**Background**

Chip makers rinse and dry 150 mm wafers in spin rinse dryers, one cassette at a time. The rotor that carries the cassette is a change part, and each cassette pattern needs its own. We need a rotor for one tall plastic cassette, which is always run full.

**Goals**

- Run at 500 to 2,000 rpm for ten years, 50,000 cycles a year. Survive 3,200 rpm without lasting distortion. The dryer stops it from there in 5 s.
- Keep wafers seated from 500 rpm up. Below that, none may move over 3 mm, even upside down. No metal may touch a wafer.
- Accept a cassette offered 1 mm off centre, loaded in under 10 s. Play across the axis at most 2 mm cold, and still free at 60 °C.
- Loaded balance G6.3 at 2,000 rpm; front run-out at most 0.3 mm.
- Change rotors through the door with one hand tool, without scratching the hub. Keep water out of the motor.
- Leave no pocket that holds water.

**Constraints**

- At most 300 mm diameter, 200 mm from hub face to front, and 7 kg.
- The axis lies 10° off level, door end high.
- Deionized water, acid traces and nitrogen, up to 60 °C.
- Cassette: 600 g, 143 to 148 mm long, 165 high; 178 over top flanges, 157 over walls, 91 over feet. Its centre of mass is 84.5 mm above the feet, the seated wafers' centres 84. It holds 25 wafers of 27.5 g at 4.76 mm pitch, the first 14.5 mm from the leading end.
- Hub: 49 mm face, 18 mm bore, slot for a 6 mm pin at radius 17.5, and a 5/16-24 UNF thread starting 32.2 mm behind the face.
- 200 a year, at a factory cost of €900 or less. The maker is a metal fabrication shop. Its lathes hold nothing over 200 mm across, and there is no budget for casting or moulding tools.

## Design

**Where the wafers sit**

I start with the wafers, because they settle the rest. If their centres lie on the axis, spinning gives them no direction to settle in. If they lie off it, speed throws them into their slots. At 500 rpm that beats gravity once the offset passes 9,810 / 52.4² = 3.6 mm. I take 6.5 mm, toward the cassette's feet.

The offset has a price. 688 g of wafers at 6.5 mm and 600 g of cassette at 6 mm make 8,070 g mm, or 906 N at 3,200 rpm. The rotor must be built heavy on the opposite side, so it suits one cassette, full, and must never run empty. Someone will start it empty one day, so I release it only for dryers with a vibration switch, set to stop it by 500 rpm, where the pull is still 22 N. A dryer without one must be fitted with it before it takes this rotor. To be tested: that it trips there, yet not at the 10 N that G6.3 allows a full rotor at 2,000 rpm.

Below about 370 rpm an inverted wafer can still drop. A hinged keeper over the open top would stop it, but somebody has to open and close it. Two fixed rods do the job if the wafers slide in beneath them. They stand at radius 77, 24° either side of the top. Their sleeves reach 10 mm below the cassette's top, or 12 mm when it lifts by its play, so the buyer must confirm that its end walls leave room. The tilt presses the 1.29 kg load back with about 2 N, so I leave out a latch too.

**An open cage**

Cutting the rotor from solid means a blank 270 mm across and 168 long: 77 kg. At €6 a kilogram that is half the cost target before any cutting. A perforated drum of 1.5 mm sheet, 30% open, would add about 1.1 kg to the 6.3 of an open cage, because it still needs the supports inside it, and that breaks the 7 kg limit. So I join a rear disc to a front ring with six supports, all from plate and bar: two bars for the top flanges, two rails for the feet and two guides for the walls.

The metal is 316L, which stands deionized water and nitrogen at 60 °C, welds without losing its corrosion resistance and takes an electropolish. Whether it and the bolt's 17-4PH stand the acid traces is open: the buyer has to name the acids and their strength.

The bay has 1.5 mm of total play in width and height. The plastic grows about 0.8 mm at 60 °C and the welding fixture may take 0.2, so 0.5 mm is left. The flange corners then reach radius 118 and the bars behind them 131.9. A 2.5 mm weld outside that just fits on a 270 mm disc. The feet reach radius 101.6, so the ring's bore is 204, with a relief cut for the flanges.

The supports are 154 mm long. Two studs stand 3 mm out of the disc and stop the cassette, so water runs out behind it and a 148 mm cassette still lies wholly behind the ring.

Each rebate opens toward the ring over 12 mm: its lip by at least 1 mm, its floor by 3. The cassette is lined up when its leading end is 18 mm in. The first wafer is then still 7 mm short of the rod brackets.

**What 3,200 rpm does to a bar**

A flange bar weighs 205 g and pulls outward with about 2,770 N: 2,000 N sideways and 1,910 N upward. Held by the disc alone, it would bear about 560 MPa at its root (WL/2 in each direction on a 12 x 18.5 mm section). The ring turns WL/2 into WL/12, and that is why it is there.

The bars have eight 12.7 mm holes, because their inner faces would otherwise dam the water thrown at them. Mid-length, the sideways load gives WL/24 = 12,900 N mm on 139 mm³, or 92 MPa, and the other direction adds 26. Hole edges multiply that. I estimate up to 275 MPa there, still to be tested. Annealed 316L yields at 200 to 220, so bars and rails are milled from cold-drawn flat, which yields at about 500.

The rods are 10 mm. With its sleeve each weighs 109 g and pulls 940 N, which gives 105 to 115 MPa at its ends. Each carries a slit PFA sleeve, the only thing a wafer can land on. I prefer that to a coated rod, because a worn sleeve peels off and a new one snaps on. Fitted, it measures 12.5 mm and clears seated wafers by 1.7 mm.

For balance, I taper the backs of the foot rails and cut a 2 mm step across the ring's front on the feet side. Each rotor is then trimmed by drilling.

**Into the hub**

Rotors are changed through the door, so the fastening is worked from inside the cage. A bolt lies in the hollow stem. A 5 mm hex key screws it forward 10 mm into the hub, with about 9 mm of full thread, 1.1 diameters. At 10 N m it pulls about 6.5 kN, which puts 130 MPa on its 50 mm² seat. It is aged 17-4PH, so that it doesn't gall in the hub's thread.

A bought FKM O-ring, 8.5 x 2, seals the bolt's head and keeps the loose bolt in the stem. A PVDF tip leads the stem into the hub. A bought 6 x 14 dowel takes the braking torque. Stopping about 0.07 kg m² in 5 s needs about 5 N m; at 17.5 mm that is 286 N, or 10 MPa in shear.

**Making 200 a year**

Disc, ring and guides are laser blanks with milled edges. The disc is too wide for the lathe, so its faces stay as rolled, at 8 mm. Bars, rails and brackets are milled; rods, stops, stem, bolt and tip are turned. Sleeves are sawn from extruded tube and slit.

Stem and stops are welded into the disc first. The six supports are clamped by their working faces to a mandrel the size of the bay, the ring is pinned on, and they are welded side and side about. Brackets and rods follow. Then comes a proof spin at 10% over speed. Only after that is the stem ground true to the ring, since welding would spoil an earlier fit. The cage is balanced with its sleeves and a loaded cassette, then electropolished bare. Sleeves, pin, tip and bolt go in last, and the balance is checked again.

**Check against the brief**

- Diameter 270 mm of 300, hub face to front 181.5 mm of 200, mass 6.3 kg of 7: met.
- Wafers seated from 500 rpm: met, 6.5 mm against 3.6 needed, and still 4.6 for a wafer that lies on the sleeves. Inverted, a wafer drops 1.9 mm onto them, of the 3 allowed: met. With the rotor on its side, its movement also depends on the cassette's slots: to be tested.
- No metal on wafers: to be tested. In the bay only the sleeves can reach them. During loading, a cassette lifted by its full play and pushed to one side passes the brackets by only 0.3 mm, before tolerances, so their noses must be cut back.
- Play: met cold, at most 1.7 mm with the bay's 0.2 mm tolerance, against 2. Hot, 0.5 mm is left, but whether the cassette still slides freely between its centring springs is to be tested.
- Cassette 1 mm off centre: met; the lips give at least 1 mm of flare plus 0.75 of play. Loading time: to be tested.
- No distortion at 3,200 rpm: to be tested in the proof spin. The last holes in the flange bars come within 3.5 mm of the welds, whose heat may soften them, and I estimate 225 MPa there, above the annealed yield. Even annealed throughout, the cage should set by under 0.01 mm; if the spin shows lasting set, those holes must go.
- Ten years: to be tested. Stresses at 2,000 rpm are 0.39 of those at top speed. If every run went to 3,200 rpm, I estimate about 200,000 runs, four years.
- G6.3 at 2,000 rpm allows 6.3/209 x 7,590 g = 229 g mm: missed when the cassette lies to one side, as 1,288 g x 0.75 mm of play is 966 g mm. Before release, equal springs on the side guides must centre it well within 0.18 mm; their force has to be worked out and may slow loading. The trim is to be tested on each rotor. The ring gives a little with speed, so a rotor trimmed at 2,000 rpm may leave the grade at 3,200. One missing wafer costs 179 g mm, so gaps need dummies.
- Run-out: to be tested, held to 0.25 mm by the final grinding.
- One tool, through the door: open until the bore's plug comes out without a second one; the hex key does the bolt. No scratching: to be tested. The tip stops only 0.2 mm short of the hub's thread, so its reach from the collar's seat is gauged on each rotor: 32.1 mm at most.
- Water kept from the motor: missed at the collar. The O-ring closes the bore, but the collar meets the hub metal to metal. It needs a seal of its own there, outside the pin's slot.
- No water pockets: missed at the bolt. At rest, its socket and the bore in front of it can hold puddles under 2 mm deep, which the nitrogen must dry. Before release, a push-in plug with its own O-ring must close that bore; how it comes out without a second tool has to be worked out. Whether a film stays beneath the sleeves is to be tested.
- €900: not costed. The shop must price it first, including a grinder that swings the 270 mm cage, as its lathes can't. Plate and bar stock, unfaced plate and bought pin and seal serve it.

The model still lacks the cut-back noses, the centring springs, the collar's seal and the bore's plug.

design.py (build123d, millimetres) builds the pieces and their assembly, and ends with product, the parts list, where each made piece names the folder of its shop programs. Its other words: bodies: what moves as one, the first standing still; joins: how the copies of a body hold; joints: a tree, each at 0 in the pose drawn; holds_by: the pair that keeps a setting, or hand, or load; flexible: thin and springy; stops: copies that meet at the end of a range; order: each copy with the way it comes from, and how far; show: about six seconds of the product at work; stands: false if it is held, hung or bolted down; mounted: what a wall, door or bench holds; comes_out: pulls right out; spins: how it spins; part_of: the larger machine; yearly: how many are made in a year; spec: the ratings, loads, sizes and flows of such a product; tolerances: datums, sizes and fits that matter, by piece.

FILE: design.py
"""Spin rinse dryer rotor for one cassette of 150 mm wafers, standing on its front ring."""
from math import atan, cos, degrees, hypot, pi, radians, sin, tan

from build123d import *


# The high-profile cassette that this rotor is made for, its open top toward -y
OVER_FLANGES, OVER_WALLS, OVER_FEET, CASSETTE_H = 178, 157, 91, 165
BAY_PLAY = 1.5  # 0.8 for its growth at 60 C, 0.2 for the welding fixture

# Cage
CAGE_D, SPAN = 270, 154
DISC_T = 8
RING_T, RING_BORE = 6, 204
DISC_Z = RING_T + SPAN
EDGE = 0.5  # chamfer of round edges
CSK = 0.4  # chamfer of drilled holes
MOUTH_L, MOUTH_ANGLE = 2, 30  # lead-in round the ring's opening
LEAD_L, LEAD_ANGLE, LIP_EDGE = 12, 14, 0.75  # lead-in of each rebate: length, slope of its floor, what is left of its lip

# Holes: x, y, diameter. The tooling holes pin the ring to the mill's plate and to the welding fixture
TOOLING_HOLES = [(0, -110.5, 4.5), (0, 112, 4), (-94, 75, 4)]
# Each rotor gets its own trim drillings, to the balancer's reading; one set is drawn
RING_TRIM = [(-30, -113.5, 16), (-11, -117.5, 16), (5, -120, 7.5), (43.5, -114, 6.5)]
DISC_TRIM = [(61, 114, 7), (72, 107, 7), (-124, 20, 7)]
# A step across the ring's front, open to the rim: it leaves the loaded rotor heavy toward the rods, where it is trimmed
STEP_R, STEP_ANGLE, STEP_DEPTH = 120, 81.5, 2

# Foot rails: their rebates take the cassette's feet
RAIL_X, RAIL_Y = 49.5, 108  # outer corner
RAIL_T, RAIL_W, RAIL_WEB = 10, 29, 17.5
RAIL_LIP = RAIL_X - (OVER_FEET + BAY_PLAY) / 2
RAIL_BACK, RAIL_TAPER = 4, 14.5  # tapered toward the rim, to offset the load

# Flange bars: their rebates take the cassette's top flanges
BAR_T, BAR_W, BAR_WEB = 12, 31, 18.5
BAR_X, BAR_Y = 92, RAIL_Y - RAIL_WEB - CASSETTE_H - BAY_PLAY - BAR_WEB  # outer corner
BAR_LIP = BAR_X - (OVER_FLANGES + BAY_PLAY) / 2
BAR_HOLE_D, BAR_HOLE_PITCH, BAR_HOLES = 12.7, 18.5, 8
LIP_GAP = 16  # the lips end short of the disc, so that water runs off
RELIEF_Y = -82.5  # the ring is cut away for the flanges
RELIEF_R = 12  # keeps the ring wide under the bar

# Side guides
GUIDE_X, GUIDE_Y = (OVER_WALLS + BAY_PLAY) / 2, 12  # guiding edge, middle plane
GUIDE_W, GUIDE_T, GUIDE_FOOT, GUIDE_LEAD = 36, 6, 10.5, 45.5
GUIDE_OUTLINE = [(GUIDE_W - GUIDE_FOOT, 0), (GUIDE_W, 0), (GUIDE_W, SPAN), (0, SPAN), (0, GUIDE_LEAD)]
GUIDE_HOLE_D, GUIDE_HOLE_Z = 25.5, (87.5, 135.5)

# Cassette stops
STOP_X, STOP_Y, STOP_D, STOP_H = 71, -5, 6, 3
SEAT_PLAY = 0.1  # stops, rods and pegs go right through their seats, and are welded on both faces

# Retaining rods: the sleeves clear 150 mm wafers, 6.5 off the axis, by 1.7
ROD_R, ROD_ANGLE = 77, 24
ROD_X, ROD_Y = ROD_R * sin(radians(ROD_ANGLE)), -ROD_R * cos(radians(ROD_ANGLE))
ROD_D, PEG_D = 10, 6  # the peg goes through the bracket
WELD_CHAMFER = (ROD_D - PEG_D) / 2  # at both ends; the weld fills it, so the rod is solid down to the bracket
SLEEVE_D, SLEEVE_BORE = 12, 9.5  # PFA tube, drawn free: it grips the rod, and so doesn't turn
SLIT_W = 1  # it is sprung on by its slit, which faces outward: spinning presses it onto the rod and drains it
SLEEVE_GAP = 2.5  # at the disc: 1.5 for the weld, 0.7 for growth at 60 C, 0.3 for the saw

# Rod brackets, measured outward from the rod
BRACKET_W, BRACKET_H, BRACKET_L = 23.5, 9, 30
BRACKET_TOE, BRACKET_CREASE, BRACKET_HEEL = 2.5, 15, 13
NOSE_T, NOSE_ANGLE = 4.5, 40
NOSE_R = 6  # the wafers pass it on their way in
NOSE_APEX = -NOSE_R / sin(radians(NOSE_ANGLE))
NOSE_SHOULDER = NOSE_APEX + BRACKET_W / 2 / tan(radians(NOSE_ANGLE))
ROD_Z = RING_T + BRACKET_H
ROD_L = DISC_Z + DISC_T - ROD_Z
SLEEVE_L = DISC_Z - ROD_Z - SLEEVE_GAP

# Drive stem, measured from the disc's inner face
STEM_D, STEM_L, SEAL_BORE = 18, 49, 12
STEM_PLAY = 0.02  # in the motor hub
JOURNAL_D = STEM_D - STEM_PLAY
ROOT_R = 0.5
PILOT_D, PILOT_PLAY = 20, 0.04  # goes through the disc; its seal weld is dressed flush
SEAL_MOUTH, SEAL_LEAD = 13.2, 2  # lead-in for the O-ring, its length
COLLAR_D, COLLAR_Z = 49, 21.5  # seats on the motor hub
PIN_D, PIN_L, PIN_R, PIN_DEPTH, PIN_LEAD = 6, 14, 17.5, 9, 0.6  # pressed home; it enters the hub's slot
PIN_DRILL, PIN_REAM = 5.8, 5.98  # reamed under size for the m6 dowel
TIP_D, TIP_H, TIP_R = 17.8, 4.5, 2.5
TIP_SEAT_D, TIP_SEAT_L, TIP_SEAT_DEPTH, TIP_GRIP = 12, 9, 10, 0.1  # pressed in
BOLT_BORE, TIP_BORE = 8.2, 8.5

# Centre bolt, drawn back into the stem: 5/16-24 UNF, for the hub's retainer. Tightened 15 degrees past flush: 10 N m, 6.5 kN
HEAD_D, HEAD_L, SHANK_D, SHANK_L = 11.85, 11.5, 7.94, 40
HEAD_EDGE = 0.2  # leaves 50 mm2 to bear in the stem
THREAD_PITCH, THREAD_L, THREAD_LEAD = 25.4 / 24, 15, 0.8
KEY_AF, KEY_DEPTH, KEY_DRILL, KEY_DRILL_DEPTH = 5, 4, 5, 5
ORING_BORE, ORING_CORD = 8.5, 2
GROOVE_D, GROOVE_W, GROOVE_Z = 8.8, 2.7, 8  # 20% squeeze
BOLT_L = HEAD_L + SHANK_L
BOLT_Z = STEM_L + TIP_H - BOLT_L
BOLT_TRAVEL = 10  # 1.15 diameters of full thread in the retainer
SEAL_DEPTH = BOLT_Z + HEAD_L + BOLT_TRAVEL

UP = (Align.CENTER, Align.CENTER, Align.MIN)
CORNER = (Align.MIN, Align.MIN, Align.MIN)
POINT = 0.3  # height of a drill's point, in diameters


def both(x, y, z=0):
    """A place and its mirror image, right then left."""
    return [(x, y, z), (-x, y, z)]


def rims(part, d):
    """The round edges of one diameter."""
    return part.edges().filter_by(GeomType.CIRCLE).filter_by(lambda e: abs(2 * e.radius - d) < 0.001)


def drill_point(d):
    """The cone that a drill leaves under the current location."""
    Cone(0, d / 2, POINT * d, align=(Align.CENTER, Align.CENTER, Align.MAX), mode=Mode.SUBTRACT)


def make_drive_disc():
    with BuildPart() as disc:
        Cylinder(CAGE_D / 2, DISC_T, align=UP)
        chamfer(rims(disc, CAGE_D), EDGE)
        Hole(PILOT_D / 2)
        with Locations(both(STOP_X, STOP_Y)):
            Hole((STOP_D + SEAT_PLAY) / 2)
        with Locations(both(ROD_X, ROD_Y)):
            Hole((ROD_D + SEAT_PLAY) / 2)
        for x, y, d in DISC_TRIM:
            with Locations(Location((x, y, 0), (180, 0, 0))):
                CounterSinkHole(d / 2, d / 2 + CSK, counter_sink_angle=90)
    return disc.part


def make_front_ring():
    with BuildPart() as ring:
        Cylinder(CAGE_D / 2, RING_T, align=UP)
        chamfer(rims(ring, CAGE_D), EDGE)
        with BuildSketch():
            Circle(RING_BORE / 2)
            with Locations((0, RELIEF_Y / 2)):
                RectangleRounded(2 * BAR_X, -RELIEF_Y, RELIEF_R)
        extrude(amount=RING_T, mode=Mode.SUBTRACT)
        front = ring.faces().sort_by(Axis.Z)[0]
        chamfer(front.inner_wires()[0].edges(), MOUTH_L * tan(radians(MOUTH_ANGLE)), MOUTH_L, reference=front)
        with PolarLocations(STEP_R, 1, STEP_ANGLE):
            Box(CAGE_D, CAGE_D, STEP_DEPTH, align=(Align.MIN, Align.CENTER, Align.MIN), mode=Mode.SUBTRACT)
        for x, y, d in TOOLING_HOLES + RING_TRIM:
            with Locations((x, y, RING_T)):
                CounterSinkHole(d / 2, d / 2 + CSK, counter_sink_angle=90)
    return ring.part


def flare(lip):
    """The angle at which a lip opens toward the ring."""
    return degrees(atan((lip - LIP_EDGE) * cos(radians(LEAD_ANGLE)) / LEAD_L))


def support(thick, wide, web, lip):
    """A rebated bar along z: outer face at x = 0, back at y = 0, the lip along the outer face."""
    with BuildPart() as bar:
        Box(thick, web, SPAN, align=CORNER)
        Box(lip, wide, SPAN - LIP_GAP, align=CORNER)
        with Locations(Location((lip, web, LEAD_L), (-LEAD_ANGLE, flare(lip), 0))):
            Box(wide, wide, 3 * LEAD_L, align=(Align.MIN, Align.MIN, Align.CENTER), mode=Mode.SUBTRACT)
    return bar.part


def bar_holes():
    return [(BAR_WEB / 2, SPAN / 2 + (i - (BAR_HOLES - 1) / 2) * BAR_HOLE_PITCH) for i in range(BAR_HOLES)]


def make_left_flange_bar():
    with BuildPart() as bar:
        add(support(BAR_T, BAR_W, BAR_WEB, BAR_LIP))
        with Locations(Plane.YZ):
            with Locations(bar_holes()):
                Hole(BAR_HOLE_D / 2)
    return bar.part


def make_right_flange_bar():
    return mirror(make_left_flange_bar(), Plane.YZ)


def make_right_foot_rail():
    with BuildPart() as rail:
        add(support(RAIL_T, RAIL_W, RAIL_WEB, RAIL_LIP))
        with BuildSketch():
            Polygon((RAIL_BACK, 0), (RAIL_T, 0), (RAIL_T, RAIL_TAPER), align=None)
        extrude(amount=SPAN, mode=Mode.SUBTRACT)
    return rail.part


def make_left_foot_rail():
    return mirror(make_right_foot_rail(), Plane.YZ)


def make_side_guide():
    """Lying flat: guiding edge at x = 0, the ring's end at y = 0."""
    with BuildPart() as guide:
        with BuildSketch():
            Polygon(*GUIDE_OUTLINE, align=None)
        extrude(amount=GUIDE_T / 2, both=True)
        with Locations([(GUIDE_W / 2, z) for z in GUIDE_HOLE_Z]):
            Hole(GUIDE_HOLE_D / 2)
    return guide.part


def make_rod_bracket():
    """The rod's axis at the origin, the foot along +x."""
    half = BRACKET_W / 2
    with BuildPart() as bracket:
        with BuildSketch() as plan:
            Polygon((NOSE_APEX, 0), (NOSE_SHOULDER, -half), (BRACKET_L, -half), (BRACKET_L, half), (NOSE_SHOULDER, half), align=None)
            fillet(plan.vertices().sort_by(Axis.X)[0], NOSE_R)
        extrude(amount=BRACKET_H)
        with BuildSketch(Plane.XZ):
            Polygon((BRACKET_L, BRACKET_TOE), (BRACKET_L, BRACKET_H), (BRACKET_CREASE, BRACKET_H), align=None)
            with Locations((BRACKET_HEEL, 0)):
                Rectangle(BRACKET_L, BRACKET_H - NOSE_T, align=(Align.MAX, Align.MIN))
        extrude(amount=BRACKET_W, both=True, mode=Mode.SUBTRACT)
        Hole((PEG_D + SEAT_PLAY) / 2)
    return bracket.part


def make_retaining_rod():
    with BuildPart() as rod:
        Cylinder(ROD_D / 2, ROD_L, align=UP)
        chamfer(rims(rod, ROD_D), WELD_CHAMFER)
        with Locations((0, 0, -NOSE_T)):
            Cylinder(PEG_D / 2, NOSE_T, align=UP)
        chamfer(rims(rod, PEG_D).sort_by(Axis.Z)[0], EDGE)
    return rod.part


def make_rod_sleeve():
    """The slit toward +x."""
    with BuildPart() as sleeve:
        Cylinder(SLEEVE_D / 2, SLEEVE_L, align=UP)
        Hole(SLEEVE_BORE / 2)
        Box(SLEEVE_D, SLIT_W, SLEEVE_L, align=(Align.MIN, Align.CENTER, Align.MIN), mode=Mode.SUBTRACT)
    return sleeve.part


def make_cassette_stop():
    with BuildPart() as stop:
        Cylinder(STOP_D / 2, STOP_H + DISC_T, align=UP)
        chamfer(rims(stop, STOP_D), EDGE)
    return stop.part


def make_drive_stem():
    with BuildPart() as stem:
        for d, start, end in ((PILOT_D - PILOT_PLAY, 0, DISC_T), (COLLAR_D, DISC_T, COLLAR_Z), (JOURNAL_D, COLLAR_Z, STEM_L)):
            with Locations((0, 0, start)):
                Cylinder(d / 2, end - start, align=UP)
        Hole(BOLT_BORE / 2)
        Cylinder(SEAL_BORE / 2, SEAL_DEPTH, align=UP, mode=Mode.SUBTRACT)
        Cone(SEAL_MOUTH / 2, SEAL_BORE / 2, SEAL_LEAD, align=UP, mode=Mode.SUBTRACT)
        with Locations((0, 0, STEM_L)):
            Hole(TIP_SEAT_D / 2, TIP_SEAT_DEPTH)
        fillet(rims(stem, JOURNAL_D).sort_by(Axis.Z)[0], ROOT_R)
        chamfer([rims(stem, d).sort_by(Axis.Z)[-1] for d in (COLLAR_D, JOURNAL_D, TIP_SEAT_D)], EDGE)
        chamfer(rims(stem, PILOT_D - PILOT_PLAY).sort_by(Axis.Z)[0], EDGE)
        with Locations((0, -PIN_R, COLLAR_Z)):
            CounterSinkHole(PIN_REAM / 2, PIN_D / 2 + CSK, PIN_DEPTH, counter_sink_angle=90)
        with Locations((0, -PIN_R, COLLAR_Z - PIN_DEPTH)):
            drill_point(PIN_DRILL)
    return stem.part


def make_stem_tip():
    with BuildPart() as tip:
        Cylinder(TIP_D / 2, TIP_H, align=UP)
        fillet(rims(tip, TIP_D).sort_by(Axis.Z)[-1], TIP_R)
        with Locations((0, 0, -TIP_SEAT_L)):
            Cylinder((TIP_SEAT_D + TIP_GRIP) / 2, TIP_SEAT_L, align=UP)
        chamfer(rims(tip, TIP_SEAT_D + TIP_GRIP).sort_by(Axis.Z)[0], EDGE)
        Hole(TIP_BORE / 2)
    return tip.part


def make_centre_bolt():
    """The socket's end at z = 0."""
    with BuildPart() as bolt:
        Cylinder(HEAD_D / 2, HEAD_L, align=UP)
        Cylinder(SHANK_D / 2, BOLT_L, align=UP)
        chamfer(rims(bolt, HEAD_D).sort_by(Axis.Z)[0], EDGE)
        chamfer(rims(bolt, HEAD_D).sort_by(Axis.Z)[-1], HEAD_EDGE)
        chamfer(rims(bolt, SHANK_D).sort_by(Axis.Z)[-1], THREAD_LEAD)
        with BuildSketch(Plane.XY.offset(GROOVE_Z)):
            Circle(HEAD_D)
            Circle(GROOVE_D / 2, mode=Mode.SUBTRACT)
        extrude(amount=GROOVE_W / 2, both=True, mode=Mode.SUBTRACT)
        with BuildSketch():
            RegularPolygon(KEY_AF / 2, 6, major_radius=False)
        extrude(amount=KEY_DEPTH, mode=Mode.SUBTRACT)
        Hole(KEY_DRILL / 2, KEY_DRILL_DEPTH)
        with Locations(Location((0, 0, KEY_DRILL_DEPTH), (180, 0, 0))):
            drill_point(KEY_DRILL)
    return bolt.part


def make_drive_pin():
    with BuildPart() as pin:
        Cylinder(PIN_D / 2, PIN_L, align=UP)
        chamfer(rims(pin, PIN_D), PIN_LEAD)
    return pin.part


def make_o_ring():
    with BuildPart() as ring:
        Torus((ORING_BORE + ORING_CORD) / 2, ORING_CORD / 2)
    return ring.part


if __name__ == "__main__":
    guide, bracket, rod = make_side_guide(), make_rod_bracket(), make_retaining_rod()
    sleeve, stop = make_rod_sleeve(), make_cassette_stop()
    assembly = Compound(children=[
        Location((0, 0, DISC_Z)) * make_drive_disc(),  # Drive disc-1
        Location((0, 0, 0)) * make_front_ring(),  # Front ring-1
        Location((BAR_X, BAR_Y, RING_T)) * make_right_flange_bar(),  # Right flange bar-1
        Location((-BAR_X, BAR_Y, RING_T)) * make_left_flange_bar(),  # Left flange bar-1
        Location((RAIL_X, RAIL_Y, RING_T), (0, 0, 180)) * make_right_foot_rail(),  # Right foot rail-1
        Location((-RAIL_X, RAIL_Y, RING_T), (0, 0, 180)) * make_left_foot_rail(),  # Left foot rail-1
        Location((GUIDE_X, GUIDE_Y, RING_T), (90, 0, 0)) * guide,  # Side guide-1
        Location((-GUIDE_X, GUIDE_Y, RING_T), (90, 180, 0)) * guide,  # Side guide-2
        Location((ROD_X, ROD_Y, RING_T), (0, 0, -90 + ROD_ANGLE)) * bracket,  # Rod bracket-1
        Location((-ROD_X, ROD_Y, RING_T), (0, 0, -90 - ROD_ANGLE)) * bracket,  # Rod bracket-2
        *[Location(p) * rod for p in both(ROD_X, ROD_Y, ROD_Z)],  # Retaining rod
        Location((ROD_X, ROD_Y, ROD_Z), (0, 0, -90 + ROD_ANGLE)) * sleeve,  # Rod sleeve-1
        Location((-ROD_X, ROD_Y, ROD_Z), (0, 0, -90 - ROD_ANGLE)) * sleeve,  # Rod sleeve-2
        *[Location(p) * stop for p in both(STOP_X, STOP_Y, DISC_Z - STOP_H)],  # Cassette stop
        Location((0, 0, DISC_Z)) * make_drive_stem(),  # Drive stem-1
        Location((0, 0, DISC_Z + STEM_L)) * make_stem_tip(),  # Stem tip-1
        Location((0, -PIN_R, DISC_Z + COLLAR_Z - PIN_DEPTH)) * make_drive_pin(),  # Drive pin-1
        Location((0, 0, DISC_Z + BOLT_Z)) * make_centre_bolt(),  # Centre bolt-1
        Location((0, 0, DISC_Z + BOLT_Z + GROOVE_Z)) * make_o_ring(),  # O-ring-1
    ])

# At top speed the weld toes bear 150 MPa at most and the rods 105; annealed 1.4404 yields at 200 to 220. The edges of holes bear 170
# in the guides and 225 to 275 in the flange bars, so bars and rails are cut from cold-drawn flat (C800, yield 500). Even if annealed
# throughout, the cage takes under 0.01 of set in its proof spin at 10% over speed. One grade name for all
STEEL = "stainless steel 316L"
STEEL_PIECES = ["Drive disc", "Front ring", "Right flange bar", "Left flange bar", "Right foot rail", "Left foot rail",
                "Side guide", "Rod bracket", "Retaining rod", "Cassette stop", "Drive stem"]
SUPPORTS = ["Right flange bar-1", "Left flange bar-1", "Right foot rail-1", "Left foot rail-1", "Side guide-1", "Side guide-2"]
RODS, SLEEVES, BRACKETS, STOPS = ([f"{name}-1", f"{name}-2"] for name in ("Retaining rod", "Rod sleeve", "Rod bracket", "Cassette stop"))
TOP_RPM = 3200
SPIN = (TOP_RPM * pi / 30) ** 2 / 1e6  # N for each g mm off the axis
LOAD_UNBALANCE = 25 * 27.5 * 6.5 + 600 * 6  # g mm toward +y: 25 wafers and their cassette, which the cage offsets in both planes
FOOT_LOAD, WALL_LOAD = SPIN * LOAD_UNBALANCE / 2, 1000  # N of the loaded cassette, on each rail and on each guide
OWN_WEIGHTS = [("Right flange bar-1", "Left flange bar-1", 205, 87, -83), ("Right foot rail-1", "Left foot rail-1", 201, 46, 95),
               ("Side guide-1", "Side guide-2", 189, 99, GUIDE_Y), (*RODS, 109, ROD_X, ROD_Y)]  # right, left, grams, x, y
BRAKE_TORQUE = 5000  # N mm, from top speed to rest in 5 s
ON_JOURNAL = [JOURNAL_D / 2, 0, (COLLAR_Z + STEM_L) / 2]
IN_DISC = [PILOT_D / 2, 0, DISC_T / 2]
ABOVE, BELOW = [0, 0, 1], [0, 0, -1]
GENERAL = "ISO 2768-mK"


def fits(*rounds):
    """The limits of a piece's diameters about z, each as radius, height and band."""
    return {"general": GENERAL, "features": [{"at": [r, 0, z], "size": band} for r, z, band in rounds]}


product = {
    "name": "Spin rinse dryer rotor",
    "yearly": 200,
    "part_of": "spin rinse dryer",
    "stands": False,  # in use it is bolted to the dryer's hub; on the bench it stands on its ring
    "mounted": ["Drive stem-1"],
    "pieces": {
        **{name: {"folder": name.lower().replace(" ", "_"), "material": STEEL, "finish": "polished stainless steel"} for name in STEEL_PIECES},
        "Centre bolt": {"folder": "centre_bolt", "material": "stainless steel 17-4PH", "finish": "polished stainless steel"},
        "Rod sleeve": {"folder": "rod_sleeve", "material": "PFA", "finish": "clear", "flexible": True},  # milky translucent
        "Stem tip": {"folder": "stem_tip", "material": "PVDF", "finish": "#d8d8cc plastic"},
        "Drive pin": {"bought": f"ISO2338 {PIN_D}x{PIN_L}", "material": "stainless steel 316"},
        "O-ring": {"bought": f"ORING {ORING_BORE}x{ORING_CORD}", "material": "rubber FKM"},
    },
    "bodies": {"cage": [], "bolt": ["Centre bolt-1", "O-ring-1"]},
    # TIG, closed all round: fillets of 2.5 at supports and collar; each rod has a fillet of 1.5 on the disc, a flush
    # full-penetration weld on the bracket, and a plug weld at each end; beads left undrawn
    "joins": [
        *[[copy, "Drive disc-1", "weld"] for copy in ["Drive stem-1", *STOPS, *RODS, *SUPPORTS]],
        *[[copy, "Front ring-1", "weld"] for copy in BRACKETS + SUPPORTS],
        *[[rod, bracket, "weld"] for rod, bracket in zip(RODS, BRACKETS)],
        *[[sleeve, rod, "clamp"] for sleeve, rod in zip(SLEEVES, RODS)],
        ["Drive pin-1", "Drive stem-1", "press"],
        ["Stem tip-1", "Drive stem-1", "press"],
    ],
    "joints": [
        {"name": "bolt", "type": "turn-slide", "on": "cage", "moves": "bolt", "at": [0, 0, DISC_Z], "axis": ABOVE,
         "range": [-BOLT_L, BOLT_TRAVEL], "comes_out": True, "holds_by": ["O-ring-1", "Drive stem-1"]},
    ],
    "stops": [{"joint": "bolt.slide", "at": BOLT_TRAVEL, "between": ["Centre bolt-1", "Drive stem-1"]}],
    "spins": {"axis": ABOVE, "at": [0, 0, 0]},  # the dryer's motor turns it by the stem, 10 degrees above level
    "order": [
        {"put": ["Drive disc-1"]},
        {"put": ["Drive stem-1"], "from": ABOVE, "travel": 20},
        {"put": STOPS, "from": BELOW, "travel": 20},
        # The welding fixture is a mandrel of the bay's sizes, pinned in the stem's bore, the rod seats and the ring's tooling holes.
        # The supports are clamped to it by their working faces, tacked, and welded side and side about; a gauge proves the bay within 0.2
        {"put": SUPPORTS, "from": BELOW, "travel": 20},
        {"put": ["Front ring-1"], "from": BELOW, "travel": 20},
        # Each bracket is clamped to the ring, and lined up by its rod before either is welded
        {"put": BRACKETS, "from": ABOVE, "travel": 20},
        {"put": RODS, "from": ABOVE, "travel": ROD_L + NOSE_T},
        # Here the cage is proof spun, its stem ground true (ring run-out 0.25 at most) and reamed. It is balanced to G6.3 with its
        # loaded cassette, then electropolished bare and rinsed; the balance is checked again at the end
        *[{"put": [sleeve], "from": [-x / ROD_R, -y / ROD_R, 0], "travel": 20} for sleeve, (x, y, _) in zip(SLEEVES, both(ROD_X, ROD_Y))],
        {"put": ["Drive pin-1", "Stem tip-1"], "from": ABOVE, "travel": 40},
        {"group": "bolt", "steps": [{"put": ["Centre bolt-1"]}, {"put": ["O-ring-1"], "from": BELOW, "travel": 15}]},
        {"put": ["@bolt"], "from": BELOW, "travel": 60},
    ],
    "show": [{"move": {"bolt.slide": BOLT_TRAVEL, "bolt.turn": 360 * BOLT_TRAVEL / THREAD_PITCH}, "seconds": 1.5}, {"move": {"spin": 1080}, "seconds": 4.5}],
    "tolerances": {
        "Drive stem": {"general": GENERAL, "datums": [[PIN_R, 0, COLLAR_Z], ON_JOURNAL], "features": [
            {"at": ON_JOURNAL, "size": "js7", "ra": 0.8},
            {"at": [SEAL_BORE / 2, 0, SEAL_DEPTH / 2], "size": "H8", "ra": 0.8},
            {"at": [(PILOT_D - PILOT_PLAY) / 2, 0, DISC_T / 2], "size": "h8"},
            {"at": [TIP_SEAT_D / 2, 0, STEM_L - TIP_SEAT_L / 2], "size": "H8"},
            {"at": [BOLT_BORE / 2, 0, SEAL_DEPTH + 5], "size": "H11"},
            {"at": [0, -PIN_R, COLLAR_Z - PIN_DEPTH / 2], "size": "H7"}]},
        "Drive disc": {"general": GENERAL, "datums": [[CAGE_D / 4, CAGE_D / 4, 0], IN_DISC], "features": [
            {"at": IN_DISC, "size": "H8"},
            *[{"at": list(p), "size": "H11", "position": 0.2} for p in both(ROD_X, ROD_Y, DISC_T / 2) + both(STOP_X, STOP_Y, DISC_T / 2)]]},
        "Stem tip": fits(((TIP_SEAT_D + TIP_GRIP) / 2, -TIP_SEAT_L / 2, "h9")),
        "Centre bolt": fits((HEAD_D / 2, HEAD_L / 3, "h9"), (GROOVE_D / 2, GROOVE_Z, "h9")),
        "Retaining rod": fits((ROD_D / 2, ROD_L / 2, "h9"), (PEG_D / 2, -NOSE_T / 2, "h9")),
        "Rod bracket": fits(((PEG_D + SEAT_PLAY) / 2, BRACKET_H - NOSE_T / 2, "H11")),
        "Cassette stop": fits((STOP_D / 2, STOP_H, "h9")),
    },
    "spec": {
        "size": [CAGE_D, CAGE_D, DISC_Z + STEM_L + TIP_H],
        "grams": 6300,
        "wafer": 150,
        "rpm": TOP_RPM,
        "range_c": [15, 60],
        "celsius": [5, 60],
        "use": "wet",
        "meets": ["deionized water", "nitrogen"],
        "wetted": ["Drive disc-1", "Front ring-1", "Drive stem-1", "Centre bolt-1", "O-ring-1", *SUPPORTS, *RODS, *SLEEVES, *BRACKETS, *STOPS],
        "mates": [["Centre bolt-1", "5/16-24 UNF"], ["Drive stem-1", "motor hub", [0, 0, DISC_Z + COLLAR_Z], ABOVE], ["Front ring-1", "150 mm cassette", [0, 0, 0], BELOW]],
        "loads": [  # at top speed
            *[{"on": rail, "newtons": FOOT_LOAD, "way": [0, 1, 0]} for rail in ("Right foot rail-1", "Left foot rail-1")],
            *[{"on": guide, "newtons": WALL_LOAD, "way": [side, 0, 0]} for guide, side in (("Side guide-1", 1), ("Side guide-2", -1))],
            *[{"on": copy, "newtons": SPIN * grams * hypot(x, y), "way": [side * x, y, 0]}
              for *pair, grams, x, y in OWN_WEIGHTS for copy, side in zip(pair, (1, -1))],
            {"on": "Drive pin-1", "newtons": BRAKE_TORQUE / PIN_R, "way": [1, 0, 0]},
        ],
    },
}
